**Kick-off: heavy-lift FPV quadcopter**

Our dealers serve pilots who carry cameras, relays and drop loads over long distances. They want a 13-inch FPV quadcopter, ready to fly with analogue video. Today they build it themselves from loose parts and come back to us when it fails. We plan 2,000 a year. Dealers also want to sell spares, and a pilot must be able to change a broken arm in the field with hand tools, leaving the electronics in place.

What it must do:
- Lift 7 kg below the body. The customer's bracket has four M3 screws on 50 × 100 mm and brings its own legs.
- Give full thrust of at least 1.5 times the take-off weight with that payload and the heaviest pack.
- Weigh no more than 2.2 kg without battery.
- Stay within 850 × 800 mm in plan with the propellers turning, to suit our customers' launch tables.
- Fly outdoors in dry air up to 35 °C, hovering with full payload without overheating.
- Let the pilot set the camera by hand from level to 40° up.

What it must fit:
- Eight-cell packs, 29.6 V, up to 25 N, strapped on by the pilot. They have XT90 plugs, which take up to 60 N to push home.
- Propellers with a 6 mm bore and a 12 mm hub, held by an M6 nut.
- Motors on four M4 screws on a 30 mm circle.
- Control boards on 30.5 mm square, video transmitter on 20 mm square, both M3. Camera 19 mm wide with M2 side threads.
- 5.8 GHz video antenna on SMA, and a 150 mm T antenna for the 915 MHz control link.

The dealer's shelf price is about €850, so the factory cost must stay under €420 without battery. Which processes and suppliers we use is open.

# The design

**What 7 kg does to the machine**

Take-off mass is 7 kg of payload, 2.55 kg of pack and about 2.12 kg of aircraft: 11.67 kg, or 114.5 N. The brief's factor of 1.5 asks for 172 N, or 43 N a rotor. I design for 47 N each, 188 N in all.

Hovering with payload takes 28.6 N a rotor. A 330 mm disc has 0.0855 m², so the air passes it at √(28.6 / (2 × 1.225 × 0.0855)) = 11.7 m/s. At an assumed figure of merit of 0.6 that is 557 W at each shaft. With losses, the pack gives about 2,550 W, or 86 A at 29.6 V. That current shapes the leads, the plug and the cooling.

**Four discs and a lane for the body**

The motors stand 404 mm apart across and 356 mm fore and aft. Neighbouring discs clear each other by 26 mm, and the plan is 734 × 686 mm. A square of 356 mm would be smaller, but it would put the nose's shoulders about 159 mm from a motor's axis, so the 165 mm blades would sweep over them. It would also leave a lane of only 26 mm between left and right discs, where the video antenna rises. The wider stance makes that lane 74 mm.

The payload needs the underside, so the pack goes on top. The electronics sit between, in a 25 mm space. The stack screws' tips stand 21 mm above the deck, which leaves 4 mm under the top plate.

**Arms that bend little and come out alone**

Full thrust acts about 200 mm outside the plates: 47 × 0.2 = 9.4 N m. A one-piece frame would be simplest, but one broken arm would scrap it and every board would have to come off. I use four separate arms between a 3 mm bottom plate and a 3 mm middle plate.

Tubes are stiffer for their weight. They need clamps at the root and a mount at the motor, which means more pieces for each arm. A flat arm takes the motor directly and is one routed piece, so the cost aim decides for it.

Carbon laminate would save about 0.2 kg over the frame, by estimate. Thick carbon plate costs far more than 7075 aluminium, and the mass limit allows the metal. Solid arms would add about 60 g each (3,050 mm² × 7 mm × 2.8 g/cm³), which would exceed the allowance. So each 8 mm arm is pocketed from below, leaving a 1 mm skin, edge flanges and zigzag ribs.

At the plates the flanges are 11 mm wide together. With the skin they give about 660 mm⁴ and 66 MPa. Doubled at a notch that is 132 MPa, against about 160 MPa that 7075 bears in fatigue and 500 MPa at yield. Stiffness matters more: with a mean of 570 mm⁴ over the length, 47 × 200³ / (3 × 71,000 × 570) gives about 3 mm of lift at the motor. Pocketing on one side makes the arms handed, two of each.

Two arm bolts and one standoff bolt hold each arm. Its root is forked round the stack screw, so it slides outward while the boards stay. The payload's nuts lie 0.2 mm below the bottom plate's upper face, and the arm passes over them.

**A rotor driven without gears**

At 9,600 rpm the blade tips run at 166 m/s. Three blades are needed: two of the same shape would give about two thirds of the thrust, some 125 N, only 1.1 times the weight.

| Per rotor | Needed | Given |
|---|---|---|
| Hover with payload, 7,500 rpm | 0.71 N m | 0.8 N m lasting |
| Full thrust, 9,600 rpm | 1.17 N m | 1.3 N m peak |

The motor is an outrunner with a 42 × 18 mm stator at 380 rpm/V, which gives 0.025 N m an ampere: 32 A lasting and 52 A at peak. A 14 mm stator would save 0.17 kg over the four motors, but it lasts at only 0.7 N m, which leaves the hover no margin. The taller one has turns 1.18 times as long. At equal heat in the copper it gives 0.7 × (18 / 14) / √1.18 = 0.83 N m, of which I count on 0.8. A gearbox would allow a smaller motor, but adds mass, noise and wear.

Two 686 bearings carry the shaft. Thrust pulls the shaft up. A washer at its foot presses on the lower inner ring, and the outer ring bears on a step in the base. A wave spring compressed by 0.7 mm at 15 N/mm loads both bearings with about 10 N. With the foot screw out, the rotor draws off by hand.

I buy the stator wound, since winding needs a line of its own. Base, bell, flux ring and shaft are turned work, at 8,000 of each a year. A complete bought motor is the alternative, and the 30 mm pattern keeps it open.

**Getting heat and current through the middle**

The speed controller loses about 25 W, by estimate. In still air between two plates it would overheat, so gap pads and a 2.5 mm aluminium spreader lead the heat into the middle plate and the arms, which stand in the propellers' wash. This is a second reason for a metal frame.

Two 8 AWG leads run from the plug to the controller, each tied to the deck. Three 16 AWG leads run along each arm in a snap-lidded PVC duct. A three-pole plug near the root lets the arm go without soldering. The flight controller's four sockets differ in their number of ways, so no plug fits the wrong one.

**Nose and tail**

The camera turns on its own two M2 screws between phenolic side plates and is held by friction. It can go from 46° down to 44° up.

At the tail, one soft holder carries the battery plug, the SMA socket and the T antenna. Plug and video antenna lean back 25°, 12 mm apart. The holder is moulded TPU and slides over the two rear standoffs, so it needs no screws.

**How the pieces are made at 2,000 a year**

- Bottom plate, middle plate and spreader are laser-cut from 6061 sheet. The router then finishes holes and counterbores in the plates.
- Arms are routed. Pocket corners are rounded to 2.6 mm so that a robust cutter fits.
- Top and side plates are routed phenolic laminate, which is light, cheap and insulating. They carry no load from the arms; the top plate takes mainly the pack's.
- One turned standoff serves in all eight places.
- Propellers are moulded in glass-filled nylon. 4,000 of each hand a year carry two moulds, and the hub is cored from both faces.

The two control boards are etched and reflowed to our own layout. Camera, transmitter, receiver, antennas, connectors, bearings, magnets and screws are bought.

**Assembly and service**

Nuts are pressed into the plates, then arms and bottom plate are bolted up under the middle plate, and standoffs follow. Motors are built aside, balanced and screwed on. Next come ducts, spreader, capacitors, speed controller, flight controller, transmitter and receiver. The tail and nose go in as units, then the top plate. Propellers go on last.

**Check against the brief**

- Payload 7 kg: to be tested, together with the thrust. With a centred load at full thrust each nut carries 7 × 9.81 × 1.64 / 4 = 28 N, which pulls it into its seat.
- Thrust 1.5 times weight: 1.64 calculated, but that takes about 181 A at 29.6 V. The controller's 175 A leave 1.6, and only 1.5 at 28 V in 35 °C air, which is no margin until power is cut as below; to be tested on a stand.
- Mass 2.2 kg: about 2.12 kg by estimate, without the missing fuse; to be weighed. My own aim was 1.65 kg, and the aluminium frame and the 18 mm stators are the main reasons for missing it.
- Plan 850 × 800 mm: met, 734 × 686 mm.
- Hover at 35 °C: missed below 29.3 V, where it takes more than the plug's 90 A; above that, to be tested. I expect the controller about 35 K over the air. The motors' lasting torque is about 13% above what the hover takes, by estimate.
- Camera level to 40°: met, 44° at the upper stop.
- Arm change: met by layout. Payload bracket off, motor plug apart, three bolts out and the stack screw eased.
- Pack of 25 N: not shown. At full thrust it presses with 41 N; the top plate's stress and its sag towards the stack screws are to be worked out.
- Plug and standard patterns: met, with XT90, SMA, 30.5 and 20 mm squares, 30 mm circle, 19 mm camera and M6 shaft. The holder's give under 60 N is to be tested.
- Cost €420: not costed; prices for every piece are needed before release. Flat aluminium arms, laser-cut plates, one standoff and moulded propellers serve it.

Weak spots, all open and to be cured before release:
- The plug is rated at 90 A and a payload hover takes 86 A, or 91 A once the pack has sunk to 28 V. Full throttle takes about twice that, so the speed controller allows 175 A for ten seconds and then holds 90 A. The ten seconds return only while the current stays below 90 A, which takes minutes in a loaded hover. In 35 °C air the hover takes about 89 A, then 94 A, so at the 90 A limit the loaded aircraft would sink. The flight controller calls for landing once a hover takes 87 A, at the cost of flight time. In that heat the call comes at 30.3 V and the limit at 29.3 V; whether this leaves time to land is to be tested. With 89 A so near the limit and the figure of merit assumed, the current of a loaded hover is to be measured. To keep to 87 A down to 28 V in that heat, it must take about 8% less power, through better blades or less mass.
- There is no fuse, so a shorted lead could start a fire. The red lead needs one that carries full throttle and opens only on a short, as near the plug as it fits: between the rear standoffs the leads leave no room. This need is missed. A bolt-down fuse of that current is about 40 mm long, and the leads' run over the transmitter is only 36 mm, with a tight bend at either end. New places for transmitter and leads, the fuse's holder and its cooling have to be worked out. The model doesn't have this fuse.
- The lens stands about 1 mm ahead of the nose when level, and nearly 3 mm when tilted up. The plates' noses must reach at least 4 mm further to guard it.
- The arms' first bending mode, about 35 Hz by estimate, is crossed at every spin-up. The controller must be set to pass 2,100 rpm quickly, and the sway measured.

design.py (build123d, millimetres) builds the pieces and their assembly, and ends with product, the parts list, where each made piece names the folder of its shop programs. Its other words: bodies: what moves as one, the first standing still; joins: how the copies of a body hold; joints: a tree, each at 0 in the pose drawn; holds_by: the pair that keeps a setting, or hand, or load; flexible: thin and springy; cables: drawn only; order: each copy with the way it comes from, and how far; show: about six seconds of the product at work; in_place: wound, tied or threaded where it sits; carries: the load of its use; yearly: how many are made in a year; spec: the ratings, loads, sizes and flows of such a product; drives: what moves each axis; tools: tool points with their payload; balances: it walks, flies, swims or balances; tolerances: datums, sizes and fits that matter, by piece. Part 1 of 2:

FILE: design.py
import math
from functools import cache

from build123d import *


# The nose points to -y, the aircraft's left is +x. Corners: front left, front right, rear right, rear left.
CORNERS = [(1, -1), (-1, -1), (-1, 1), (1, 1)]
MOTOR_X, MOTOR_Y, ARM_ANGLE = 202, 178, 36
BLADE_LEAD = 2.5

# Levels of the frame
BOTTOM_T, ARM_T, MIDDLE_T, TOP_T, SIDE_T, INSIDE_H = 3, 8, 3, 2, 2.5, 25
BOTTOM_Z = 3  # it stands on its bolt heads
ARM_Z = BOTTOM_Z + BOTTOM_T
MIDDLE_Z = ARM_Z + ARM_T
DECK_Z = MIDDLE_Z + MIDDLE_T
TOP_Z = DECK_Z + INSIDE_H

# Holes of the frame
M2_HOLE, M3_HOLE, M4_HOLE, PRESS_NUT_HOLE = 2.2, 3.2, 4.3, 4.2
STACK_PITCH = 30.5  # standard 30.5 mm board pattern, M3
VTX_PITCH, VTX_Y = 20, 112  # standard 20 mm board pattern, M3
NOSE_POST, ARM_POST, TAIL_POST = (22, -120), (31.5, 64), (13.5, 163)
STACK_BOLT = (STACK_PITCH / 2, STACK_PITCH / 2)
ARM_BOLTS = [(29, 36), (10, 42)]
PAYLOAD_NUT = (25, 50)  # four M3 in the bottom plate take the payload's bracket
NUT_SINK_D, NUT_SINK_H = 7, 1.7  # these nuts lie in counterbores, so that an arm slides out over them
STANDOFF_D, STANDOFF_EDGE = 5, 0.2
STANDOFF_THREAD, STANDOFF_DRILL = 8, 10

# Plates: the left half of each outline, from nose to tail
EDGE_R, WINDOW_R, DECK_WINDOW_R = 3, 0.8, 1.5
DECK_BREAK = 0.3  # the middle plate's outline and windows are chamfered on both faces, for hands and leads
NOSE = [(4, -146), (9, -150), (15, -150), (23, -142), (28, -120), (22, -110), (22, -84), (35, -78.5), (39, -60)]
TOP_EDGE = NOSE + [(24, -37), (24, 35), (39, 56), (38, 72), (22, 84), (22, 146), (23.5, 153), (23, 166), (19, 170), (13.5, 170), (9.5, 165.5)]
TRUSS = [[(3.5, 29), (3.5, 57), (15.5, 43)], [(16, 8.5), (16, 37.5), (4.5, 23)], [(3.5, 2.5), (3.5, 18.5), (17, 2.5)]]
TOP_DARTS = [[(13, -108), (17.5, -58.5), (6, -69)], [(17.5, 85), (17.5, 151), (12.5, 147), (6.5, 105)]]
TOP_ARROW = [(0, 101), (13, 70), (10.5, 65), (0, 76), (-10.5, 65), (-13, 70)]
TOP_WEDGE = [(0, 114), (7.5, 155), (-7.5, 155)]
MIDDLE_EDGE = [(4, -145), (9, -149), (15, -148.5), (22.5, -140), (27.5, -120), *NOSE[5:], (39, -36), (28, -22), (28, 22), (39, 36), (39, 60), (35, 78.5), (22, 84), (22, 165), (17, 170)]
MIDDLE_WINDOWS = [[(4, -106), (15, -106), (15, -86), (4, -74)], [(18, -79), (18, -64), (4, -66)], [(3, 78), (16, 78), (16, 90), (3, 90)]]
DECK_CUTS = [(-54, 24, 10), (62, 12, 20), (VTX_Y, 12, 28)]  # y, width and length of the windows on the centre line
BOTTOM_EDGE = [(28, 22), (43, 40), (44, 68), (36, 76.5), (12, 59)]
BOTTOM_WINDOWS = [[(13, 21), (24, 21), (27, 30), (13, 36)], [(32, 42), (38, 42), (39.5, 58), (32, 58)]]
CENTRE_WINDOW = (18, 68)  # in both plates

# Arm, about its motor's axis: u runs outward
ARM_NECK, ARM_FLARE = (-24, 9.25), (-200, 16)
ARM_PAD = [(-19, -10.5), (-14, -15), (-8, -16), (-5, -13), (2, -13), (5, -16.5), (16, -16), (20, -5), (37, -1), (32.5, 8.5), (6, 17), (1.5, 13), (-5, 13), (-8, 17), (-19, 11)]
ARM_ROOT = [(0.1, 48.5), (0.1, 25), (7, 18), (10, 0.1), (27, 0.1), (27, 22)]  # in the frame's x and y; the roots butt on both centre lines
ARM_R = 1.8
SHAFT_HOLE, ROOT_SLOT_W, ROOT_SLOT_L = 9, 3.6, 14
ARM_SKIN, RIB_T, RIB_BAYS, POCKET_R = 1, 1.5, 10, 2.6  # the underside is pocketed
RIB_FIELD = ((-25, -7.5, 7.5), (-200, -11, 8.5))  # at each end: u, and v from and to
TIP_POCKET = [(16, -3), (33.5, 1), (31, 6.5), (16, 11)]
ROOT_POCKETS = [[(2.6, 38), (2.6, 26), (8.5, 20), (24.5, 20), (24.5, 33)], [(12.5, 2.6), (24.5, 2.6), (24.5, 15), (12.5, 7)], [(13, 46), (34, 39.5), (41, 47), (30, 59), (21, 58), (13, 53)]]  # in the frame's x and y

# Nose cage and camera (19 mm micro camera, M2 in its sides)
CAMERA_W, CAMERA_Y, CAMERA_TILT, CAMERA_TRAVEL = 19, -140, 15, (-46, 44)
CAMERA_Z = DECK_Z + INSIDE_H / 2
CAMERA_BACK, CAMERA_FRONT, LENS_D, LENS_FRONT, CAMERA_WASHER_T = 8, 4, 14, 11, 0.3
SIDE_BACK, SIDE_WAIST = -118, 5
SIDE_X = (CAMERA_W + SIDE_T) / 2
TAB_L, TAB_YS, TAB_PLAY = 6, (-142.5, -126), 0.2
RELIEF_D = 1.6  # the corners of slots and tabs are drilled out

# Motor 4218; heights are from its foot
FOOT_PCD, FOOT_D, FOOT_H = 30, 8, 6.5  # four M4 on a 30 mm circle
HUB_D, HUB_FILLET, TUBE_D, TUBE_TOP, STEP_D = 19, 3.5, 15.98, 33, 11.6
BEARING_BORE, BEARING_D, BEARING_W, INNER_RING_D, OUTER_RING_BORE = 6, 13, 5, 8.2, 8.6  # bearing 686
SPRING_BORE, SPRING_H, SPRING_FREE = 6.2, 1.5, 2.2  # a wave spring under the shaft's collar loads both bearings with 10 N
BEARING_ZS = (4, TUBE_TOP - SPRING_H - BEARING_W)
BEARING_SEAT_D, JOURNAL_D = BEARING_D - 0.01, BEARING_BORE - 0.01  # the outer rings are a light press, the inner rings slide
SEAT_RELIEF_D, SEAT_RELIEF_W = 13.3, 0.8
STATOR_D, STATOR_H, STATOR_Z, STATOR_BORE, SLOTS = 42, 18, 12.5, 16, 12
YOKE_D, TOOTH_W, SHOE_D, SLOT_MOUTH, COIL_END = 22, 3.4, 38.6, 2, 2.5
POLES, AIR_GAP, MAGNET_T, MAGNET_H, MAGNET_W = 14, 0.3, 1.5, 19, 7.8
MAGNET_Z = STATOR_Z + (STATOR_H - MAGNET_H) / 2
BELL_D, RING_Z, RING_TOP = 49, 10.5, 33.5
RING_BORE = 45.7  # 0.05 of glue behind the magnets
SPIGOT_D, SPIGOT_BORE, RIB_H, RIB_PLAY = 45.68, 43, 1.5, 0.2
RIM_TOP, RIM_EDGE, SEAT_Z, SEAT_D = 37, 1.2, 40.5, 16
RIM_NICK_D, RIM_NICK_IN, RIM_NICK_H = 6, 1.8, 1.5  # a nick in the rim at each spoke's end
SPOKES, SPOKE_W, VENT_RS, VENT_R = 6, 3.5, (9, 20.5), 1.8
SERRATIONS, SERRATION_FROM, SERRATION_W, SERRATION_H = 12, 4.4, 1.5, 0.3  # the seat bites into the hub of the propeller
SHAFT_D, PRESS_D, PROP_SEAT_D = 6, 6.03, 5.96
SHAFT_TOP, SHAFT_TIP = 64, 0.7
COLLAR_D, COLLAR_H, THREAD_L = 8, 2, 12
SHAFT_FOOT = BEARING_ZS[0]
COLLAR_TOP = TUBE_TOP + COLLAR_H
FOOT_THREAD, FOOT_DRILL, FOOT_WASHER_D, FOOT_WASHER_T = 7, 9, 8, 1  # the washer carries the thrust, on the inner ring alone
LEAD_IN = 0.3

# Propeller 13 x 8, three blades: standard 6 mm bore and 12 mm hub
PROP_D, BLADES, PROP_HUB_D, PROP_HUB_H, PROP_BORE = 330, 3, 21, 12, 6
PROP_BOSS_D, PROP_RIM_BORE, PROP_GROOVE, DRAFT = 12.6, 16.6, 4, 1
BLADE_LAND = 0.6  # the edges are blunt enough to fill
# radius, leading edge (ahead, high), trailing edge (behind, high), thickness
BLADE_ROWS = [(7, 5.4, 9.6, 5.8, 3.4, 4.2), (20, 6.4, 11.4, 9, 2.4, 4.2), (35, 7.5, 12.8, 12.3, 1.4, 4), (50, 8.2, 13.4, 13.8, 1.6, 3.7),
              (70, 8.6, 13.4, 14.4, 3.4, 3.3), (90, 8.5, 13.1, 13.3, 5.3, 2.9), (110, 8, 12.6, 11, 7, 2.5), (130, 7.1, 12, 8.2, 8.3, 2.1),
              (148, 5.8, 11.4, 5.8, 9.1, 1.6), (159, 4.6, 11, 4.3, 9.5, 1.3), (PROP_D / 2 - 0.1, 2.8, 10.6, 2.6, 9.8, 1)]
# share of the chord from the leading edge, share of the camber above and below it
AEROFOIL = [(0.03, 0.28, 0.1), (0.12, 0.58, 0.15), (0.33, 0.85, 0.14), (0.6, 0.68, 0.08), (0.85, 0.3, 0.03)]
PROP_WASHER_T, PROP_LEAD_IN = 1.6, 0.5

# Lead duct and motor connector, along the arm
DUCT_U, DUCT_L, DUCT_W, DUCT_H, DUCT_WALL = -149, 100, 12, 9, 1
LID_LEG, LID_LEG_T, LID_BARB, LID_PLAY, LID_GRIP = 3, 0.8, 0.3, 0.05, 0.08
LID_SEAM, BEAD_BACK, BEAD_LEAD = 0.8, 0.4, 0.6  # the seam takes a fingernail or a blade
PLUG_AT, PLUG_YAW, PLUG_PITCH = (-175, -2, 8), 8, 8
PLUG_W, PLUG_H, PLUG_L, COVER_W, COVER_H, COVER_L, PIN_PITCH = 16, 6, 14, 17.6, 7.5, 10, 5
MOTOR_LEAD_D, BATTERY_LEAD_D, WIRE_D = 3, 6.3, 1  # 16, 8 and 28 AWG silicone
VIDEO_COAX_D, RADIO_COAX_D, LOOP_X = 1.8, 1.1, 24

# Board stack
BOARD_T, BOARD_HOLE, BOARD_R = 1.6, 4, 3
PRESS_NUT_H, GROMMET_D, GROMMET_LIP = 1.5, 6.4, 3
GROMMET_H = BOARD_T + 2 * GROMMET_LIP
ESC_Z = DECK_Z + PRESS_NUT_H + GROMMET_LIP
FC_Z = ESC_Z + GROMMET_H
ESC_W, ESC_FRONT, ESC_BACK, ESC_TAB_W, ESC_TAB_END = 55, -32, 27, 34, 40
PHASE_X, PHASE_YS = 25.2, (3, 9, 22)
BATTERY_PAD, CAP_PAD = (11.5, 35), (3.75, 37.5)
FC_W, FC_L = 42, 46
LINK_SOCKET_X, CAMERA_SOCKET_X, REAR_SOCKET_X, SOCKET_MOUTH, SOCKET_H = -4, 6.5, 5.5, 0.7, 3  # JST SH, 1 mm pitch
SPREADER_W, SPREADER_L, SPREADER_T, SPREADER_NOTCH = 46, 50, 2.5, 6.8
LOW_FET_X, FET_SIZE = 17.9, (6.2, 5.2, 0.9)
PAD_W, PAD_LS, PAD_T = 10, (23, 6), ESC_Z - DECK_Z - SPREADER_T
CAP_D, CAP_H, CAP_PITCH, CAP_Y, CAP_WIRE, CAP_BASE = 10, 16.5, 10.6, 62, 1.5, (22, 33, 3)
TIE_X, TIE_Y, TIE_W, TIE_T, TIE_HEAD = 16, 67, 2.5, 1, (4.5, 4.5, 3.5)
VTX_W, VTX_L, VTX_H, VTX_FIN = 30, 36, 11, 3
RX_W, RX_L, RX_H, RX_Y = 19, 12, 4, 145

# Tail: battery plug and video antenna lean back one behind the other; lengths along them count from the plug's foot
XT_AT, TAIL_LEAN, XT_W, XT_T, XT_L, XT_PITCH = (170, 35.5), 25, 21, 10, 36, 11  # XT90
XT_SEAM, XT_RIBS = 12.5, (15.5, 18.5, 21.5)
XT_LATCH_AT, XT_LATCH_W, XT_LATCH_H, XT_LATCH_DEEP = 2, 13, 2.5, 0.8  # a recess in each broad face of its cap
ANTENNA_BEHIND, ANTENNA_L = 12, 158
STEM_D, CAP_HEAD_D, CAP_HEAD_H, NECK_D, NECK_H = 3.4, 12.5, 14, 6, 4
SMA_D, SMA_PITCH, SMA_AF, SMA_NUT_H, SMA_L, SMA_TAIL = 6.35, 0.706, 8, 2, 9, 6  # SMA, 1/4-36
SLEEVE_D, SHELF_TOP, SHELF_T, SHELF_END, SHELF_HOLE = 8.6, 8, 3, 18.5, 6.5
POCKET_GRIP, POCKET_FLOOR, POCKET_FRONT, POCKET_BACK, LEAD_HOLE = 0.3, 2.5, 7.3, 7.8, 6.8
CHEEK_T, CHEEK_TOP = 3, [(171, 42), (172, 46), (175, 48), (182, 44.5)]
FORK_X, FORK_T, FORK_H, FORK_END, FORK_MOUTH, FORK_GRIP = 14.2, 3, 8, 201, 1.8, 0.15
SADDLE_W, T_TIE_X, T_BOX_PLAY = 6, 10, 0.4
T_Y, T_Z, T_SPAN, T_WIRE, T_SHANK, T_TIP, T_TIP_L = 194, 20.5, 150, 1.5, 2.6, 2.8, 18
T_BOX = (12, 9, 4)

LOW = (Align.CENTER, Align.CENTER, Align.MIN)
HIGH = (Align.CENTER, Align.CENTER, Align.MAX)


def pair(*points):
    return [(side * x, y) for x, y in points for side in (1, -1)]


def four(*points):
    return [(sx * x, sy * y) for x, y in points for sx, sy in CORNERS]


def whole(half):
    """A closed outline from its left half."""
    return half + [(-x, y) for x, y in reversed(half)]


def on_arm(x, y):
    """A point of the frame's rear left quarter, in the arm's own u and v."""
    return tuple(Vector(x - MOTOR_X, y - MOTOR_Y).rotate(Axis.Z, -ARM_ANGLE))[:2]


def rounded(points, radius):
    """A polygon with all its corners rounded."""
    turn = sum(a[0] * b[1] - a[1] * b[0] for a, b in zip(points, points[1:] + points[:1]))
    with BuildSketch() as sketch:
        Polygon(*(points if turn > 0 else points[::-1]), align=None)
        fillet(sketch.vertices(), radius)
    return sketch.sketch


def profile(points, plane=Plane.XZ):
    """A closed section to revolve or extrude."""
    with BuildSketch(plane) as sketch:
        with BuildLine():
            Polyline(*points, close=True)
        make_face()
    return sketch.sketch


POSTS = four(ARM_POST) + pair(NOSE_POST, TAIL_POST)
PRESS_NUTS = four(*ARM_BOLTS, STACK_BOLT)
TIE_HOLES = pair(*[(TIE_X + side * (BATTERY_LEAD_D + TIE_T) / 2, TIE_Y) for side in (1, -1)])
VTX_HOLES = [(x, VTX_Y + y) for x, y in four((VTX_PITCH / 2, VTX_PITCH / 2))]
TAB_SLOTS = pair(*[(SIDE_X, y) for y in TAB_YS])
SLOT_SIZE = (SIDE_T + TAB_PLAY, TAB_L + TAB_PLAY)
FEET = [(FOOT_PCD / 2 * math.cos(math.radians(a)), FOOT_PCD / 2 * math.sin(math.radians(a))) for a in range(45, 360, 90)]


# ---------------------------------------------------------------- frame

def tab_slots():
    with BuildSketch() as sketch:
        with Locations(*TAB_SLOTS):
            Rectangle(*SLOT_SIZE)
            with GridLocations(*SLOT_SIZE, 2, 2):
                Circle(RELIEF_D / 2)
    return sketch.sketch


def top_windows():
    halves = TOP_DARTS + TRUSS + [[(x, -y) for x, y in window] for window in TRUSS]
    return [rounded(w, WINDOW_R) for w in [[(side * x, y) for x, y in half] for half in halves for side in (1, -1)] + [TOP_ARROW, TOP_WEDGE]]


def make_top_plate():
    with BuildPart() as part:
        with BuildSketch():
            add(rounded(whole(TOP_EDGE), EDGE_R))
            add([*top_windows(), tab_slots()], mode=Mode.SUBTRACT)
            with Locations(*POSTS):
                Circle(M3_HOLE / 2, mode=Mode.SUBTRACT)
        extrude(amount=TOP_T)
    return part.part


def middle_outline():
    """With its windows."""
    with BuildSketch() as sketch:
        add(rounded(whole(MIDDLE_EDGE), EDGE_R))
        add([rounded([(side * x, y) for x, y in half], DECK_WINDOW_R) for half in MIDDLE_WINDOWS for side in (1, -1)], mode=Mode.SUBTRACT)
        for y, width, length in [(0, *CENTRE_WINDOW), *DECK_CUTS]:
            with Locations((0, y)):
                RectangleRounded(width, length, EDGE_R, mode=Mode.SUBTRACT)
    return sketch.sketch


def make_middle_plate():
    with BuildPart() as part:
        extrude(middle_outline(), MIDDLE_T)
        chamfer(part.faces().filter_by(Axis.Z).edges(), DECK_BREAK)
        with BuildSketch():
            with Locations(*TAB_SLOTS):
                Rectangle(*SLOT_SIZE)
        extrude(amount=MIDDLE_T, mode=Mode.SUBTRACT)
        with Locations(*POSTS, *VTX_HOLES, *TIE_HOLES):
            Hole(M3_HOLE / 2)
        with Locations(*PRESS_NUTS):
            Hole(PRESS_NUT_HOLE / 2)
    return part.part


def make_bottom_plate():
    with BuildPart() as part:
        with BuildSketch():
            add(rounded(whole([(x, -y) for x, y in reversed(BOTTOM_EDGE)] + BOTTOM_EDGE), EDGE_R))
            add([rounded([(sx * x, sy * y) for x, y in window], DECK_WINDOW_R) for window in BOTTOM_WINDOWS for sx, sy in CORNERS], mode=Mode.SUBTRACT)
            RectangleRounded(*CENTRE_WINDOW, EDGE_R, mode=Mode.SUBTRACT)
        extrude(amount=BOTTOM_T)
        with Locations(*PRESS_NUTS, *four(ARM_POST)):
            Hole(M3_HOLE / 2)
        with Locations(*[(x, y, BOTTOM_T) for x, y in four(PAYLOAD_NUT)]):
            CounterBoreHole(PRESS_NUT_HOLE / 2, NUT_SINK_D / 2, NUT_SINK_H)
    return part.part


def arm_pockets():
    """Triangles between ribs that zigzag from flange to flange and take the twist; then the pockets of the tip and the root."""
    def node(bay, edge):
        (u0, *v0), (u1, *v1), share = *RIB_FIELD, bay / RIB_BAYS
        return (u0 + share * (u1 - u0), v0[edge % 2] + share * (v1[edge % 2] - v0[edge % 2]))

    zigzag = [node(0, 1), *[node(bay, bay) for bay in range(RIB_BAYS + 1)], node(RIB_BAYS, RIB_BAYS + 1)]
    bays = [offset(Polygon(*zigzag[k:k + 3], align=None, mode=Mode.PRIVATE), -RIB_T / 2, kind=Kind.INTERSECTION, mode=Mode.PRIVATE) for k in range(RIB_BAYS + 1)]
    return [[(v.X, v.Y) for v in bay.vertices()] for bay in bays] + [TIP_POCKET] + [[on_arm(*p) for p in pocket] for pocket in ROOT_POCKETS]


def make_arm():
    """Rear left and front right. The root is forked round its stack screw, so that the arm draws out while the boards stay."""
    outline = [(ARM_FLARE[0], -ARM_FLARE[1]), (ARM_NECK[0], -ARM_NECK[1]), *ARM_PAD, ARM_NECK, *[on_arm(*p) for p in ARM_ROOT]]
    pockets = [rounded(corners, POCKET_R) for corners in arm_pockets()]
    with BuildPart() as part:
        extrude(rounded(outline, ARM_R), ARM_T)
        Hole(SHAFT_HOLE / 2)
        with Locations(*FEET):
            Hole(M4_HOLE / 2)
        with Locations(*[on_arm(*p) for p in (ARM_POST, *ARM_BOLTS)]):
            Hole(M3_HOLE / 2)
        u, v = on_arm(*STACK_BOLT)
        with BuildSketch():
            with Locations((u - ROOT_SLOT_L / 2, v)):
                SlotCenterToCenter(ROOT_SLOT_L, ROOT_SLOT_W)
        extrude(amount=ARM_T, mode=Mode.SUBTRACT)
        with BuildSketch():
            add(pockets)
        extrude(amount=ARM_T - ARM_SKIN, mode=Mode.SUBTRACT)
    return part.part


def make_mirrored_arm():
    """Front left and rear right."""
    arm = make_arm()
    with BuildPart() as part:
        mirror(arm, Plane.XZ)
    return part.part


def side_outline():
    """Its x is the frame's y, its y the height over the deck. The tabs are as long as the top plate is thick."""
    (a, b), (c, d) = [(y - TAB_L / 2, y + TAB_L / 2) for y in TAB_YS]
    lower = [(a, -TOP_T), (b, -TOP_T), (b, 0), (c, 0), (c, -TOP_T), (d, -TOP_T), (d, 0), (SIDE_BACK, 0), (SIDE_BACK, SIDE_WAIST / 2), (SIDE_BACK - SIDE_WAIST, 1.5 * SIDE_WAIST)]
    return lower + [(x, INSIDE_H - y) for x, y in reversed(lower)]


def side_reliefs():
    return [(x, y) for x, y in side_outline() if y in (0, INSIDE_H) and x != SIDE_BACK]


def make_side_plate():
    with BuildPart() as part:
        with BuildSketch() as sketch:
            Polygon(*side_outline(), align=None)
            fillet(sketch.vertices().filter_by(lambda v: 0 < v.Y < INSIDE_H), EDGE_R)
            with Locations(*side_reliefs()):
                Circle(RELIEF_D / 2, mode=Mode.SUBTRACT)
        extrude(amount=SIDE_T)
        with Locations((CAMERA_Y, CAMERA_Z - DECK_Z)):
            Hole(M2_HOLE / 2)
    return part.part


def make_standoff():
    with BuildPart() as part:
        Cylinder(STANDOFF_D / 2, INSIDE_H, align=LOW)
        chamfer(part.edges().filter_by(GeomType.CIRCLE), STANDOFF_EDGE)
        for end in (Location(), Location((0, 0, INSIDE_H), (180, 0, 0))):
            with Locations(end):
                Cylinder(1.5, STANDOFF_THREAD, align=LOW, mode=Mode.SUBTRACT)  # M3
                Cylinder(1.25, STANDOFF_DRILL, align=LOW, mode=Mode.SUBTRACT)
    return part.part


# ---------------------------------------------------------------- motor

def foot_outline():
    with BuildSketch() as sketch:
        Circle(HUB_D / 2 + 0.5)
        for angle in (45, 135):
            SlotCenterToCenter(FOOT_PCD, FOOT_D, rotation=angle)
        fillet(sketch.vertices().filter_by(lambda v: math.hypot(v.X, v.Y) < HUB_D / 2 + 1), HUB_FILLET)
    return sketch.sketch


def make_motor_base():
    seat, step, tube, low, high = BEARING_SEAT_D / 2, STEP_D / 2, TUBE_D / 2, BEARING_ZS[0] + BEARING_W, BEARING_ZS[1]
    with BuildPart() as part:
        extrude(foot_outline(), FOOT_H)
        revolve(profile([(0, 0), (HUB_D / 2, 0), (HUB_D / 2, STATOR_Z), (tube, STATOR_Z), (tube, TUBE_TOP - LEAD_IN), (tube - LEAD_IN, TUBE_TOP), (0, TUBE_TOP)]), Axis.Z)
        revolve(profile([(0, 0), (seat + LEAD_IN, 0), (seat, LEAD_IN), (seat, low), (step, low), (step, high), (seat, high),
                         (seat, TUBE_TOP - LEAD_IN), (seat + LEAD_IN, TUBE_TOP), (0, TUBE_TOP)]), Axis.Z, mode=Mode.SUBTRACT)
        with Locations((0, 0, low - SEAT_RELIEF_W), (0, 0, high)):  # reliefs clear the bearings' corners
            Cylinder(SEAT_RELIEF_D / 2, SEAT_RELIEF_W, align=LOW, mode=Mode.SUBTRACT)
        with Locations(*FEET):
            Hole(2)  # M4
    return part.part


def make_stator_core():
    with BuildPart() as part:
        with BuildSketch():
            Circle(STATOR_D / 2)
            Circle(SHOE_D / 2, mode=Mode.SUBTRACT)
            with PolarLocations(STATOR_D / 2, SLOTS, 180 / SLOTS):
                Rectangle(STATOR_D - SHOE_D + 1, SLOT_MOUTH, mode=Mode.SUBTRACT)
            with PolarLocations(SHOE_D / 4, SLOTS):
                Rectangle(SHOE_D / 2 + 1, TOOTH_W)
            Circle(YOKE_D / 2)
            Circle(STATOR_BORE / 2, mode=Mode.SUBTRACT)
        extrude(amount=STATOR_H)
    return part.part


def make_winding():
    """Twelve coils, and the ring of their links and star point beneath."""
    inner, outer = YOKE_D / 2 + 0.3, SHOE_D / 2 - 1
    with BuildPart() as coil:
        for r in (inner, outer):
            with BuildSketch(Plane.YZ.offset(r)):
                with Locations((0, STATOR_H / 2)):
                    RectangleRounded(2 * r * math.tan(math.pi / SLOTS) - 0.5, STATOR_H + 2 * COIL_END, COIL_END - 0.3)
        loft()
        Box(STATOR_D, TOOTH_W, STATOR_H, align=LOW, mode=Mode.SUBTRACT)
    with BuildPart() as part:
        with PolarLocations(0, SLOTS):
            add(coil.part)
        with BuildSketch(Plane.XY.offset(-COIL_END - 1.5)):
            Circle(inner + 4)
            Circle(inner + 1, mode=Mode.SUBTRACT)
        extrude(amount=2)
    return part.part


def bell_section():
    """Half its section, from the bore's lower edge round the underside, the rim and the top."""
    bore, under = SHAFT_D / 2, MAGNET_Z + MAGNET_H - RIB_H
    return [(bore + LEAD_IN, COLLAR_TOP), (SPIGOT_BORE / 2, COLLAR_TOP), (SPIGOT_BORE / 2, under),
            (SPIGOT_D / 2 - LEAD_IN, under), (SPIGOT_D / 2, under + LEAD_IN), (SPIGOT_D / 2, RING_TOP), (BELL_D / 2, RING_TOP), (BELL_D / 2, RIM_TOP - RIM_EDGE), (BELL_D / 2 - RIM_EDGE, RIM_TOP),
            (SPIGOT_BORE / 2, RIM_TOP), (SEAT_D / 2 + 1, SEAT_Z - 1), (SEAT_D / 2, SEAT_Z), (bore, SEAT_Z), (bore, COLLAR_TOP + LEAD_IN)]


def bell_vent():
    """One window, between two spokes; it lies about +x."""
    with BuildSketch() as sketch:
        Circle(VENT_RS[1])
        Circle(VENT_RS[0], mode=Mode.SUBTRACT)
        Polygon((0, 0), *[(BELL_D, side * BELL_D * math.tan(math.pi / SPOKES)) for side in (-1, 1)], align=None, mode=Mode.INTERSECT)
        for side in (1, -1):
            Rectangle(BELL_D, SPOKE_W, rotation=side * 180 / SPOKES, mode=Mode.SUBTRACT)
        fillet(sketch.vertices(), VENT_R)
    return sketch.sketch


def make_bell():
    with BuildPart() as part:
        revolve(profile(bell_section()), Axis.Z)
        with BuildSketch():
            with PolarLocations(0, SPOKES):
                add(bell_vent())
        extrude(amount=SEAT_Z, mode=Mode.SUBTRACT)
        with Locations((0, 0, MAGNET_Z + MAGNET_H)):  # a notch for each magnet's end leaves fourteen ribs
            with PolarLocations(SPIGOT_BORE / 2, POLES):
                Box(BELL_D - SPIGOT_BORE, MAGNET_W + RIB_PLAY, RIB_H, align=HIGH, mode=Mode.SUBTRACT)
        with BuildSketch(Plane.XY.offset(SEAT_Z)):
            with PolarLocations(SERRATION_FROM + SEAT_D / 4, SERRATIONS):
                SlotCenterToCenter(SEAT_D / 2, SERRATION_W)
        extrude(amount=-SERRATION_H, mode=Mode.SUBTRACT)
        with Locations((0, 0, RIM_TOP - RIM_NICK_H)):
            with PolarLocations((BELL_D + RIM_NICK_D) / 2 - RIM_NICK_IN, SPOKES, 180 / SPOKES):
                Cylinder(RIM_NICK_D / 2, 2 * RIM_NICK_H, align=LOW, mode=Mode.SUBTRACT)
    return part.part


def make_flux_ring():
    r, bore, h = BELL_D / 2, RING_BORE / 2, RING_TOP - RING_Z
    with BuildPart() as part:
        revolve(profile([(bore, 0), (r - LEAD_IN, 0), (r, LEAD_IN), (r, h), (bore + LEAD_IN, h), (bore, h - LEAD_IN)]), Axis.Z)
    return part.part


def make_magnet():
    inside = STATOR_D / 2 + AIR_GAP
    with BuildPart() as part:
        with BuildSketch():
            Circle(inside + MAGNET_T)
            Circle(inside, mode=Mode.SUBTRACT)
            Rectangle(BELL_D, MAGNET_W, align=(Align.MIN, Align.CENTER), mode=Mode.INTERSECT)
        extrude(amount=MAGNET_H)
    return part.part


def make_shaft():
    journal, press, seat, thread, start = JOURNAL_D / 2, PRESS_D / 2, PROP_SEAT_D / 2, SHAFT_D / 2, SHAFT_TOP - THREAD_L
    with BuildPart() as part:
        revolve(profile([(0, SHAFT_FOOT), (journal - LEAD_IN, SHAFT_FOOT), (journal, SHAFT_FOOT + LEAD_IN), (journal, TUBE_TOP), (COLLAR_D / 2, TUBE_TOP), (COLLAR_D / 2, COLLAR_TOP),
                         (press, COLLAR_TOP), (press, SEAT_Z - 0.5), (seat, SEAT_Z), (seat, start), (thread, start), (thread, SHAFT_TOP - SHAFT_TIP), (thread - SHAFT_TIP, SHAFT_TOP), (0, SHAFT_TOP)]), Axis.Z)  # M6 at the top
        with Locations((0, 0, SHAFT_FOOT)):
            Cylinder(1.5, FOOT_THREAD, align=LOW, mode=Mode.SUBTRACT)  # M3
            Cylinder(1.25, FOOT_DRILL, align=LOW, mode=Mode.SUBTRACT)
    return part.part


# ---------------------------------------------------------------- propeller

def blade_section(row, hand):
    """hand: 1 turns anticlockwise seen from above, -1 clockwise. Both edges end in a narrow land."""
    r, ahead, lead_z, behind, trail_z, thick = row
    camber, land = thick - BLADE_LAND, BLADE_LAND / 2

    def at(share, rise):
        return (hand * (ahead - share * (ahead + behind)), lead_z + share * (trail_z - lead_z) + rise)

    with BuildSketch(Plane.YZ.offset(r)) as sketch:
        with BuildLine():
            shares = [0, *[math.sqrt(s) for s, _, _ in AEROFOIL], 1]
            add(Edge.make_spline([Vector(p) for p in (at(0, land), *[at(s, land + up * camber) for s, up, _ in AEROFOIL], at(1, land))], parameters=shares))
            Line(at(1, land), at(1, -land))
            add(Edge.make_spline([Vector(p) for p in (at(0, -land), *[at(s, -land - down * camber) for s, _, down in AEROFOIL], at(1, -land))], parameters=shares))
            Line(at(0, -land), at(0, land))
        make_face()
    return sketch.sketch


@cache
def propeller(hand):
    lean, taper = [depth * math.tan(math.radians(DRAFT)) for depth in (PROP_GROOVE, PROP_HUB_H / 2)]
    hub, boss, rim = PROP_HUB_D / 2, PROP_BOSS_D / 2, PROP_RIM_BORE / 2
    with BuildPart() as blade:
        loft([blade_section(row, hand) for row in BLADE_ROWS])
    with BuildPart() as part:
        revolve(profile([(0, 0), (-hub + taper, 0), (-hub, PROP_HUB_H / 2), (-hub + taper, PROP_HUB_H), (0, PROP_HUB_H)]), Axis.Z)
        with PolarLocations(0, BLADES):
            add(blade.part)
        for face, floor in ((0, PROP_GROOVE), (PROP_HUB_H, PROP_HUB_H - PROP_GROOVE)):  # the hub is cored from both sides
            revolve(profile([(boss, face), (rim, face), (rim - lean, floor), (boss + lean, floor)]), Axis.Z, mode=Mode.SUBTRACT)
        Hole(PROP_BORE / 2)
        Cone(PROP_BORE / 2 + PROP_LEAD_IN, PROP_BORE / 2, PROP_LEAD_IN, align=LOW, mode=Mode.SUBTRACT)
    return part.part


def make_propeller_cw():
    return propeller(-1)


def make_propeller_ccw():
    return propeller(1)


# ---------------------------------------------------------------- lead duct

def duct_section():
    """Its walls step in at the top, and end in a bead that the lid catches under. Both flanks of the bead slope, so that the lid zips on and peels off."""
    out, neck = DUCT_W / 2, DUCT_W / 2 - LID_LEG_T - LID_PLAY - LID_BARB
    step, top = DUCT_H - LID_LEG - LID_SEAM, DUCT_H - DUCT_WALL
    inside, crest = neck - LID_LEG_T, top - BEAD_LEAD
    return whole([(out, 0), (out, step), (neck, step), (neck, crest - BEAD_BACK), (neck + LID_BARB, crest), (neck, top), (inside, top),
                  (inside, step - DUCT_WALL), (out - DUCT_WALL, step - 1.5 * DUCT_WALL), (out - DUCT_WALL, DUCT_WALL)])


def lid_section():
    out, leg, under, foot = DUCT_W / 2, DUCT_W / 2 - LID_LEG_T, DUCT_H - DUCT_WALL, DUCT_H - LID_LEG
    barb, crest = leg - LID_BARB - LID_PLAY - LID_GRIP, under - BEAD_LEAD  # the legs spring against the duct's neck
    return whole([(leg, under), (leg, crest), (barb, crest - 1.5 * BEAD_BACK), (barb, foot + BEAD_LEAD), (leg - 0.1, foot), (out, foot), (out, DUCT_H - 0.4), (out - 0.4, DUCT_H)])


def make_lead_duct():
    with BuildPart() as part:
        extrude(profile(duct_section(), Plane.YZ), DUCT_L, dir=(1, 0, 0))
    return part.part


def make_duct_lid():
    with BuildPart() as part:
        extrude(profile(lid_section(), Plane.YZ), DUCT_L, dir=(1, 0, 0))
    return part.part


# ---------------------------------------------------------------- boards, bare

def make_speed_controller():
    edge = [(ESC_W / 2, ESC_FRONT), (ESC_W / 2, ESC_BACK), (ESC_TAB_W / 2, ESC_BACK), (ESC_TAB_W / 2, ESC_TAB_END)]
    with BuildPart() as part:
        extrude(rounded(whole(edge), BOARD_R), BOARD_T)
        with Locations(*four(STACK_BOLT)):
            Hole(BOARD_HOLE / 2)
        with Locations(*pair(CAP_PAD)):
            Hole(CAP_WIRE / 2 + 0.1)
    return part.part


def make_flight_controller():
    with BuildPart() as part:
        with BuildSketch():
            RectangleRounded(FC_W, FC_L, BOARD_R)
        extrude(amount=BOARD_T)
        with Locations(*four(STACK_BOLT)):
            Hole(BOARD_HOLE / 2)
    return part.part


def make_heat_spreader():
    """It lies on the deck under the MOSFETs, notched round the four press nuts; their heat goes through it into plates and arms, which stand in the propellers' wash."""
    with BuildPart() as part:
        with BuildSketch():
            RectangleRounded(SPREADER_W, SPREADER_L, 2)
            with Locations(*four((SPREADER_W / 2, STACK_PITCH / 2))):
                SlotCenterToCenter(SPREADER_W - STACK_PITCH, SPREADER_NOTCH, mode=Mode.SUBTRACT)
        extrude(amount=SPREADER_T)
    return part.part


# ---------------------------------------------------------------- antenna holder

def on_plug(along, behind=0):
    """y and z of a point so far along the battery plug's axis, and so far behind it."""
    s, c = math.sin(math.radians(TAIL_LEAN)), math.cos(math.radians(TAIL_LEAN))
    return (XT_AT[0] + along * s + behind * c, XT_AT[1] + along * c - behind * s)


XT_PLACE = Location((0, *XT_AT), (-TAIL_LEAN, 0, 0))
ANTENNA_PLACE = XT_PLACE * Pos(0, ANTENNA_BEHIND, SHELF_TOP)
CHEEK_X, CHEEK_FOOT = XT_W / 2 - POCKET_GRIP, (TAIL_POST[1] + SLEEVE_D / 2 + 1, DECK_Z)
HOLDER_UNDERSIDE = [on_plug(-POCKET_FLOOR, -POCKET_FRONT), on_plug(-POCKET_FLOOR, POCKET_BACK), on_plug(SHELF_TOP - SHELF_T, POCKET_BACK), on_plug(SHELF_TOP - SHELF_T, SHELF_END)]


def holder_bores():
    """What lies along the plug's axis: the pocket with a barb in each broad wall, the leads' holes in its floor, and the SMA socket's hole."""
    wall, tip = XT_T / 2 - POCKET_GRIP, XT_T / 2 - XT_LATCH_DEEP
    with BuildPart() as bores:
        with BuildSketch():
            RectangleRounded(2 * CHEEK_X, 2 * wall, 0.6)
        extrude(amount=XT_L)
        for side in (1, -1):
            barb = [(wall, XT_LATCH_AT), (tip, XT_LATCH_AT), (tip, XT_LATCH_AT + XT_LATCH_H / 3), (wall, XT_LATCH_AT + XT_LATCH_H)]
            extrude(profile([(side * y, z) for y, z in barb], Plane.YZ), XT_LATCH_W / 2 - 0.5, both=True, mode=Mode.SUBTRACT)
        with GridLocations(XT_PITCH, 0, 2, 1):
            Cylinder(LEAD_HOLE / 2, POCKET_FLOOR, align=HIGH)
        with Locations((0, ANTENNA_BEHIND, SHELF_TOP - SHELF_T)):
            Cylinder(SHELF_HOLE / 2, XT_L, align=LOW)
    return XT_PLACE * bores.part


def make_antenna_holder():
    """Two sleeves on the rear standoffs; between two cheeks a closed pocket for the battery plug and a shelf for the SMA socket; two forks and a saddle for the T antenna."""
    post_y, top, waist = TAIL_POST[1], CHEEK_TOP[2][1], XT_AT[1]
    lean, shelf_edge = math.tan(math.radians(DRAFT / 2)), on_plug(SHELF_TOP, SHELF_END - SHELF_T / 2)
    with BuildPart() as part:
        for side in (1, -1):
            wall = [(CHEEK_X + lean * (waist - DECK_Z), DECK_Z), (CHEEK_X + CHEEK_T + lean * (top - DECK_Z), DECK_Z), (CHEEK_X + CHEEK_T, top), (CHEEK_X + lean * (top - waist), top), (CHEEK_X, waist)]
            extrude(profile([(side * x, z) for x, z in wall]), FORK_END, dir=(0, 1, 0))
        extrude(profile([(post_y, DECK_Z), CHEEK_FOOT, *HOLDER_UNDERSIDE[1:], shelf_edge, *reversed(CHEEK_TOP), (post_y, TOP_Z)], Plane.YZ), FORK_X, both=True, mode=Mode.INTERSECT)
        front = HOLDER_UNDERSIDE[0][0] + (TOP_Z - HOLDER_UNDERSIDE[0][1]) * math.tan(math.radians(TAIL_LEAN))
        extrude(profile([*HOLDER_UNDERSIDE, shelf_edge, on_plug(SHELF_TOP, XT_T / 4), (front, TOP_Z)], Plane.YZ), CHEEK_X + CHEEK_T / 2, both=True)
        with BuildSketch(Plane.XY.offset(DECK_Z)):
            with Locations(*pair((FORK_X + FORK_T / 2, (post_y + FORK_END) / 2))):
                Rectangle(FORK_T, FORK_END - post_y)
        extrude(amount=FORK_H, taper=DRAFT)
        with BuildSketch(Plane.XY.offset(DECK_Z)):
            with Locations((0, T_Y)):
                Rectangle(2 * FORK_X + FORK_T, SADDLE_W)
        extrude(amount=T_Z - DECK_Z, taper=DRAFT)
        with Locations((0, T_Y, T_Z)):  # the antenna's middle lies in a notch of the saddle
            Box(T_BOX[0] + T_BOX_PLAY, *T_BOX[1:], mode=Mode.SUBTRACT)
        with Locations(*[(x, y, DECK_Z) for x, y in pair(TAIL_POST)]):
            Cone(SLEEVE_D / 2, SLEEVE_D / 2 - lean * INSIDE_H, INSIDE_H, align=LOW)
            Cylinder(STANDOFF_D / 2, INSIDE_H, align=LOW, mode=Mode.SUBTRACT)
        add(holder_bores(), mode=Mode.SUBTRACT)
        with BuildSketch(Plane.YZ):
            with Locations((T_Y, T_Z)):
                Circle(T_SHANK / 2 - FORK_GRIP)
                Polygon((-FORK_MOUTH / 2, 0), (FORK_MOUTH / 2, 0), (FORK_MOUTH / 2, 1), (FORK_MOUTH, FORK_H), (-FORK_MOUTH, FORK_H), (-FORK_MOUTH / 2, 1), align=None)
        extrude(amount=2 * FORK_X, both=True, mode=Mode.SUBTRACT)
    return part.part


# ---------------------------------------------------------------- bought units

def make_camera():
    """About its tilt axis, looking along -y."""
    with BuildPart() as part:
        with Locations((0, (CAMERA_BACK - CAMERA_FRONT) / 2)):
            Box(CAMERA_W, CAMERA_BACK + CAMERA_FRONT, CAMERA_W)
        fillet(part.edges().filter_by(Axis.X), 1)
        with BuildSketch(Plane.XZ):
            Circle(LENS_D / 2)
        extrude(amount=LENS_FRONT)
        chamfer(part.edges().sort_by(Axis.Y)[0], 0.5)
        with BuildSketch(Plane.XZ.offset(LENS_FRONT)):
            Circle(LENS_D / 2 - 2)
        extrude(amount=-1.5, mode=Mode.SUBTRACT)
        for side in (1, -1):
            with Locations(Location((side * CAMERA_W / 2, 0, 0), (0, side * 90, 0))):
                Cylinder(1, 4.5, align=HIGH, mode=Mode.SUBTRACT)  # M2
    return part.part


def make_lens():
    with BuildPart() as part:
        with BuildSketch(Plane.XZ.offset(LENS_FRONT - 1.5)):
            Circle(LENS_D / 2 - 2)
        extrude(amount=1.2)
        fillet(part.edges().sort_by(Axis.Y)[0], 1)
    return part.part


def make_video_transmitter():
    with BuildPart() as part:
        with BuildSketch():
            RectangleRounded(VTX_W, VTX_L, 2)
        extrude(amount=VTX_H)
        with Locations((0, 0, VTX_H)):
            with GridLocations(3, 0, 9, 1):
                Box(1.8, VTX_L, VTX_FIN, align=HIGH, mode=Mode.SUBTRACT)
        with GridLocations(VTX_PITCH, VTX_PITCH, 2, 2):
            Cylinder(1.5, 6, align=LOW, mode=Mode.SUBTRACT)  # M3
    return part.part


def make_receiver():
    with BuildPart() as part:
        Box(RX_W, RX_L, RX_H, align=LOW)
        fillet(part.edges().filter_by(Axis.X).group_by(Axis.Z)[-1], 1.5)
    return part.part


def make_capacitor():
    """Six cans on a small board, which lies on foam tape; two sleeved copper pins rise through the speed controller."""
    lie, reach = CAP_BASE[2] - CAP_WIRE / 2 - 0.2, CAP_Y - CAP_PAD[1]
    with BuildPart() as part:
        Box(*CAP_BASE, align=LOW)
        with Locations((0, 0, CAP_BASE[2])):
            with GridLocations(CAP_PITCH, CAP_PITCH, 2, 3):
                Cylinder(CAP_D / 2, CAP_H, align=LOW)
        fillet(part.edges().group_by(Axis.Z)[-1], 0.5)
        for x, _ in pair(CAP_PAD):
            with BuildLine() as pin:
                FilletPolyline((x, 0, lie), (x, -reach, lie), (x, -reach, ESC_Z + BOARD_T + 1 - DECK_Z), radius=CAP_WIRE)
            with BuildSketch(Plane((x, 0, lie), z_dir=(0, -1, 0))):
                Circle(CAP_WIRE / 2)
            sweep(path=pin.wire())
    return part.part


def make_thermal_pad(length, fet_ys):
    """As it is squeezed: the soft pad flows round the MOSFETs, up to the board."""
    with BuildPart() as part:
        Box(PAD_W, length, PAD_T, align=HIGH)
        with Locations(*[(0, y) for y in fet_ys]):
            Box(*FET_SIZE, align=HIGH, mode=Mode.SUBTRACT)
    return part.part


def make_tie(bundle, foot):
    """A cable tie drawn tight round the section of a bundle; its head hangs under z = foot."""
    with BuildPart() as part:
        with BuildSketch(Plane.XZ):
            add(bundle)
            offset(amount=TIE_T)
            add(bundle, mode=Mode.SUBTRACT)
        extrude(amount=TIE_W / 2, both=True)
        with Locations((0, 0, foot)):
            Box(*TIE_HEAD, align=HIGH)
    return part.part


def make_cable_tie():
    """Round one battery lead, and through two holes of the middle plate."""
    with BuildSketch() as bundle:
        with Locations((0, DECK_Z + BATTERY_LEAD_D / 2)):
            Circle(BATTERY_LEAD_D / 2)
            Rectangle(BATTERY_LEAD_D, MIDDLE_T + BATTERY_LEAD_D / 2, align=(Align.CENTER, Align.MAX))
    return make_tie(bundle.sketch, MIDDLE_Z)


def make_antenna_tie():
    """Round the T antenna's shank and the saddle."""
    return make_tie(rounded(whole([(SADDLE_W / 2, DECK_Z), (SADDLE_W / 2, T_Z), (T_SHANK / 4, T_Z + T_SHANK / 2)]), TIE_T / 2), DECK_Z)


def make_motor_plug():
    """The controller's half, along x: three round pins on a plain body."""
    with BuildPart() as part:
        with BuildSketch(Plane.YZ):
            RectangleRounded(PLUG_W, PLUG_H, 2)
        extrude(amount=-PLUG_L / 2 - 3)
        with BuildSketch(Plane.YZ):
            with GridLocations(PIN_PITCH, 0, 3, 1):
                Circle(1.75)
        extrude(amount=PLUG_L / 2 - 1)
    return part.part


def make_motor_socket():
    with BuildPart() as part:
        with BuildSketch(Plane.YZ):
            RectangleRounded(PLUG_W, PLUG_H, 2)
        extrude(amount=PLUG_L / 2 + 3)
        with BuildSketch(Plane.YZ):
            with GridLocations(PIN_PITCH, 0, 3, 1):
                Circle(1.75)
        extrude(amount=PLUG_L / 2, mode=Mode.SUBTRACT)
    return part.part


def make_plug_cover():
    with BuildPart() as part:
        with BuildSketch(Plane.YZ.offset(PLUG_L / 2)):
            RectangleRounded(COVER_W, COVER_H, 2.5)
        extrude(amount=COVER_L)
        with BuildSketch(Plane.YZ.offset(PLUG_L / 2)):
            RectangleRounded(PLUG_W, PLUG_H, 2)
        extrude(amount=3, mode=Mode.SUBTRACT)
        with BuildSketch(Plane.YZ):
            with GridLocations(PIN_PITCH, 0, 3, 1):
                Circle(MOTOR_LEAD_D / 2 + 0.2)
        extrude(amount=PLUG_L + COVER_L, mode=Mode.SUBTRACT)
    return part.part


def make_battery_plug():
    """XT90, male, with its cap; the mouth is at +z."""
    w, t = XT_W / 2, XT_T / 2
    outline = [(w, -t), (w, t), (2 - w, t), (-w, t - 2), (-w, 2 - t), (2 - w, -t)]  # two cut corners key it
    with BuildPart() as part:
        extrude(rounded(outline, 0.8), XT_L)
        with BuildSketch(Plane.XY.offset(XT_L)):
            add(rounded(outline, 1.2))
            offset(amount=-1)
            with GridLocations(XT_PITCH, 0, 2, 1):
                Circle(2.25, mode=Mode.SUBTRACT)
        extrude(amount=-11, mode=Mode.SUBTRACT)
        with GridLocations(XT_PITCH, 0, 2, 1):
            Cylinder(BATTERY_LEAD_D / 2 + 0.2, 5, align=LOW, mode=Mode.SUBTRACT)
        with Locations(*[(0, side * t, z) for side in (1, -1) for z in XT_RIBS]):
            Box(XT_W - 7, 0.8, 1.2, mode=Mode.SUBTRACT)
        with BuildSketch(Plane.XY.offset(XT_SEAM)):
            Rectangle(2 * XT_W, 2 * XT_T)
            add(offset(rounded(outline, 0.8), -0.3, mode=Mode.PRIVATE), mode=Mode.SUBTRACT)
        extrude(amount=0.6, mode=Mode.SUBTRACT)
        with Locations(*[(0, side * t, XT_LATCH_AT) for side in (1, -1)]):
            Box(XT_LATCH_W, 2 * XT_LATCH_DEEP, XT_LATCH_H, align=LOW, mode=Mode.SUBTRACT)
    return part.part


def make_sma_socket():
    with BuildPart() as part:
        Cylinder(SMA_D / 2, SMA_L + SHELF_T, align=LOW)
        with BuildSketch():
            RegularPolygon(SMA_AF / 2, 6, major_radius=False)
        extrude(amount=-2)
        Cylinder(2, SMA_TAIL, align=HIGH)
    return part.part


def make_sma_nut():
    with BuildPart() as part:
        with BuildSketch():
            RegularPolygon(SMA_AF / 2, 6, major_radius=False)
            Circle(SMA_D / 2, mode=Mode.SUBTRACT)
        extrude(amount=SMA_NUT_H)
    return part.part


def make_video_antenna():
    """From the shelf's top: coupling nut, boot, stem and the cap over the radiator."""
    nut, head = SMA_L - 5, ANTENNA_L - CAP_HEAD_H
    with BuildPart() as part:
        revolve(profile([(0, nut), (SMA_AF / 2, nut), (SMA_AF / 2, nut + 8), (2.5, nut + 10), (2.3, 39), (STEM_D / 2, 40), (STEM_D / 2, head - NECK_H - 1), (NECK_D / 2, head - NECK_H), (NECK_D / 2, head), (CAP_HEAD_D / 2 - 1, head),
                         (CAP_HEAD_D / 2, head + 1), (CAP_HEAD_D / 2, ANTENNA_L - 1), (CAP_HEAD_D / 2 - 1, ANTENNA_L), (0, ANTENNA_L)]), Axis.Z)
        Cylinder(SMA_D / 2, SMA_L, align=LOW, mode=Mode.SUBTRACT)
    return part.part


def make_t_antenna():
    shank, tip = FORK_X + FORK_T + 1, T_SPAN / 2 - T_TIP_L
    with BuildPart() as part:
        half = [(shank, T_SHANK / 2), (shank, T_WIRE / 2), (tip, T_WIRE / 2), (tip, T_TIP / 2), (T_SPAN / 2, T_TIP / 2), (T_SPAN / 2, 0)]
        revolve(profile(half + [(-x, r) for x, r in reversed(half)], Plane.XY), Axis.X)
        Box(*T_BOX)
    return part.part


def make_grommet():
    r, neck = GROMMET_D / 2, BOARD_HOLE / 2
    with BuildPart() as part:
        revolve(profile([(1.5, 0), (r - 0.6, 0), (r, 1), (r, GROMMET_LIP), (neck, GROMMET_LIP), (neck, GROMMET_H - GROMMET_LIP), (r, GROMMET_H - GROMMET_LIP), (r, GROMMET_H - 1), (r - 0.6, GROMMET_H), (1.5, GROMMET_H)]), Axis.Z)
    return part.part

# ---------------------------------------------------------------- standard parts

def make_ring(bore, outside, width):
    with BuildPart() as part:
        Cylinder(outside / 2, width, align=LOW)
        Hole(bore / 2)
    return part.part


def make_cap_screw(d, length):  # ISO 4762
    head, key = {2: (3.8, 1.5), 3: (5.5, 2.5)}[d]
    with BuildPart() as part:
        Cylinder(head / 2, d, align=LOW)
        chamfer(part.edges().sort_by(Axis.Z)[-1], d / 12)
        Cylinder(d / 2, length, align=HIGH)
        with BuildSketch(Plane.XY.offset(d)):
            RegularPolygon(key / 2, 6, major_radius=False)
        extrude(amount=-0.55 * d, mode=Mode.SUBTRACT)
    return part.part


def make_button_screw(d, length):  # ISO 7380
    head, high, key = {3: (5.7, 1.65, 2), 4: (7.6, 2.2, 2.5)}[d]
    with BuildPart() as part:
        with BuildSketch(Plane.XZ):
            with BuildLine():
                Polyline((0.65 * key, high), (0, high), (0, -length), (d / 2, -length), (d / 2, 0), (head / 2, 0), (head / 2, 0.15 * high))
                RadiusArc((head / 2, 0.15 * high), (0.65 * key, high), -0.55 * head)
            make_face()
        revolve(axis=Axis.Z)
        with BuildSketch(Plane.XY.offset(high)):
            RegularPolygon(key / 2, 6, major_radius=False)
        extrude(amount=-0.65 * high, mode=Mode.SUBTRACT)
    return part.part


def make_lock_nut(d):  # ISO 10511
    flats, body, high, collar = {3: (5.5, 2.4, 4, 5.2), 6: (10, 5.2, 7, 9.4)}[d]
    with BuildPart() as part:
        with BuildSketch():
            RegularPolygon(flats / 2, 6, major_radius=False)
        extrude(amount=body)
        with Locations((0, 0, body)):
            Cone(collar / 2, 0.85 * collar / 2, high - body, align=LOW)
        Hole(d / 2)
    return part.part


def make_press_nut():
    with BuildPart() as part:
        Cylinder(3.15, PRESS_NUT_H, align=LOW)
        Cylinder(PRESS_NUT_HOLE / 2, 0.9, align=HIGH)
        Hole(1.5)
    return part.part


# ---------------------------------------------------------------- places

def arm_place(sx, sy):
    """On top of that arm at its motor's axis, x outward."""
    return Location((sx * MOTOR_X, sy * MOTOR_Y, MIDDLE_Z), (0, 0, sy * (ARM_ANGLE if sx > 0 else 180 - ARM_ANGLE)))


def plug_place(sx, sy):
    u, v, z = PLUG_AT
    return arm_place(sx, sy) * Pos(u, sx * sy * v, z) * Rot(Z=sx * sy * PLUG_YAW) * Rot(Y=PLUG_PITCH)


MOTORS = [arm_place(*corner) for corner in CORNERS]
PLUGS = [plug_place(*corner) for corner in CORNERS]
ROTORS = [Location((sx * MOTOR_X, sy * MOTOR_Y, MIDDLE_Z), (0, 0, -sy * (90 + sx * BLADE_LEAD))) for sx, sy in CORNERS]
CAMERA_PLACE = Location((0, CAMERA_Y, CAMERA_Z), (-CAMERA_TILT, 0, 0))
CAMERA_PIVOTS = [CAMERA_PLACE * Pos(X=side * (SIDE_X + SIDE_T / 2)) * Rot(Y=side * 90) for side in (1, -1)]
FLIP = Rot(X=180)

if __name__ == "__main__":
    arm, mirrored_arm, side_plate, standoff, press_nut = make_arm(), make_mirrored_arm(), make_side_plate(), make_standoff(), make_press_nut()
    arm_bolt, post_bolt, stack_screw = make_cap_screw(3, 16), make_cap_screw(3, 20), make_button_screw(3, 35)
    plate_screw, motor_screw, shaft_screw, camera_screw = make_button_screw(3, 8), make_button_screw(4, 14), make_button_screw(3, 6), make_cap_screw(2, 6)
    base, core, winding, bell, flux_ring, magnet, shaft = make_motor_base(), make_stator_core(), make_winding(), make_bell(), make_flux_ring(), make_magnet(), make_shaft()
    outer_ring, inner_ring = make_ring(OUTER_RING_BORE, BEARING_D, BEARING_W), make_ring(BEARING_BORE, INNER_RING_D, BEARING_W)
    shaft_washer, prop_washer, camera_washer = make_ring(M3_HOLE, FOOT_WASHER_D, FOOT_WASHER_T), make_ring(6.4, 12, PROP_WASHER_T), make_ring(M2_HOLE, 5, CAMERA_WASHER_T)
    prop_nut, stack_nut, grommet = make_lock_nut(6), make_lock_nut(3), make_grommet()
    spring = make_ring(SPRING_BORE, INNER_RING_D, SPRING_H)
    long_pad, short_pad = make_thermal_pad(PAD_LS[0], [side * y for y in PHASE_YS[:2] for side in (1, -1)]), make_thermal_pad(PAD_LS[1], [0])
    cable_tie, antenna_tie = make_cable_tie(), make_antenna_tie()
    duct, lid, plug, socket, cover = make_lead_duct(), make_duct_lid(), make_motor_plug(), make_motor_socket(), make_plug_cover()
    assembly = Compound(children=[
        Pos(Z=MIDDLE_Z) * make_middle_plate(),  # Middle plate-1
        Pos(Z=BOTTOM_Z) * make_bottom_plate(),  # Bottom plate-1
        Pos(Z=TOP_Z) * make_top_plate(),  # Top plate-1
        *[at * Pos(Z=-ARM_T) * arm for at in MOTORS[1::2]],  # Arm
        *[at * Pos(Z=-ARM_T) * mirrored_arm for at in MOTORS[0::2]],  # Mirrored arm
        *[Plane.YZ.location * Pos(0, DECK_Z, side * SIDE_X - SIDE_T / 2) * side_plate for side in (1, -1)],  # Side plate
        *[Pos(x, y, DECK_Z) * standoff for x, y in POSTS],  # Standoff
        *[Pos(x, y, DECK_Z) * press_nut for x, y in PRESS_NUTS],  # Press nut
        *[Pos(x, y, ARM_Z - NUT_SINK_H) * press_nut for x, y in four(PAYLOAD_NUT)],  # Press nut
        *[Pos(x, y, BOTTOM_Z) * FLIP * arm_bolt for x, y in four(*ARM_BOLTS)],  # Arm bolt, thread lock
        *[Pos(x, y, BOTTOM_Z) * FLIP * post_bolt for x, y in four(ARM_POST)],  # Standoff bolt, thread lock
        *[Pos(x, y, BOTTOM_Z) * FLIP * stack_screw for x, y in four(STACK_BOLT)],  # Stack screw
        *[Pos(x, y, TOP_Z + TOP_T) * plate_screw for x, y in POSTS],  # Plate screw, thread lock
        *[Pos(x, y, MIDDLE_Z) * FLIP * plate_screw for x, y in pair(NOSE_POST, TAIL_POST) + VTX_HOLES],  # Plate screw, thread lock
        *[at * base for at in MOTORS],  # Motor base
        *[at * Pos(x, y, -ARM_T) * FLIP * motor_screw for at in MOTORS for x, y in FEET],  # Motor screw, thread lock
        *[at * Pos(Z=STATOR_Z) * core for at in MOTORS],  # Stator core
        *[at * Pos(Z=STATOR_Z) * winding for at in MOTORS],  # Stator winding
        *[at * Pos(Z=z) * outer_ring for at in MOTORS for z in BEARING_ZS],  # Bearing outer ring
        *[at * Pos(Z=z) * inner_ring for at in ROTORS for z in BEARING_ZS],  # Bearing inner ring
        *[at * shaft for at in ROTORS],  # Motor shaft
        *[at * Pos(Z=TUBE_TOP - SPRING_H) * spring for at in ROTORS],  # Wave spring
        *[at * bell for at in ROTORS],  # Rotor bell
        *[at * Pos(Z=RING_Z) * flux_ring for at in ROTORS],  # Rotor flux ring
        *[at * Pos(Z=MAGNET_Z) * Rot(Z=k * 360 / POLES) * magnet for at in ROTORS for k in range(POLES)],  # Magnet
        *[at * Pos(Z=SHAFT_FOOT - FOOT_WASHER_T) * shaft_washer for at in ROTORS],  # Shaft washer
        *[at * Pos(Z=SHAFT_FOOT - FOOT_WASHER_T) * FLIP * shaft_screw for at in ROTORS],  # Shaft screw, thread lock
        *[at * Pos(Z=SEAT_Z) * make_propeller_cw() for at in ROTORS[0::2]],  # Propeller CW
        *[at * Pos(Z=SEAT_Z) * make_propeller_ccw() for at in ROTORS[1::2]],  # Propeller CCW
        *[at * Pos(Z=SEAT_Z + PROP_HUB_H) * prop_washer for at in ROTORS],  # Propeller washer
        *[at * Pos(Z=SEAT_Z + PROP_HUB_H + PROP_WASHER_T) * prop_nut for at in ROTORS],  # Propeller nut
        *[at * Pos(X=DUCT_U) * duct for at in MOTORS],  # Lead duct
        *[at * Pos(X=DUCT_U) * lid for at in MOTORS],  # Duct lid
        *[at * plug for at in PLUGS],  # Motor plug
        *[at * socket for at in PLUGS],  # Motor socket
        *[at * Rot(Z=turn) * cover for at in PLUGS for turn in (0, 180)],  # Plug cover
        Pos(Z=DECK_Z) * make_heat_spreader(),  # Heat spreader-1
        *[Pos(x, y, ESC_Z) * long_pad for x, y in pair((LOW_FET_X, 0))],  # Long thermal pad
        *[Pos(x, y, ESC_Z) * short_pad for x, y in four((LOW_FET_X, PHASE_YS[-1]))],  # Short thermal pad
        Pos(Z=ESC_Z) * make_speed_controller(),  # Speed controller-1
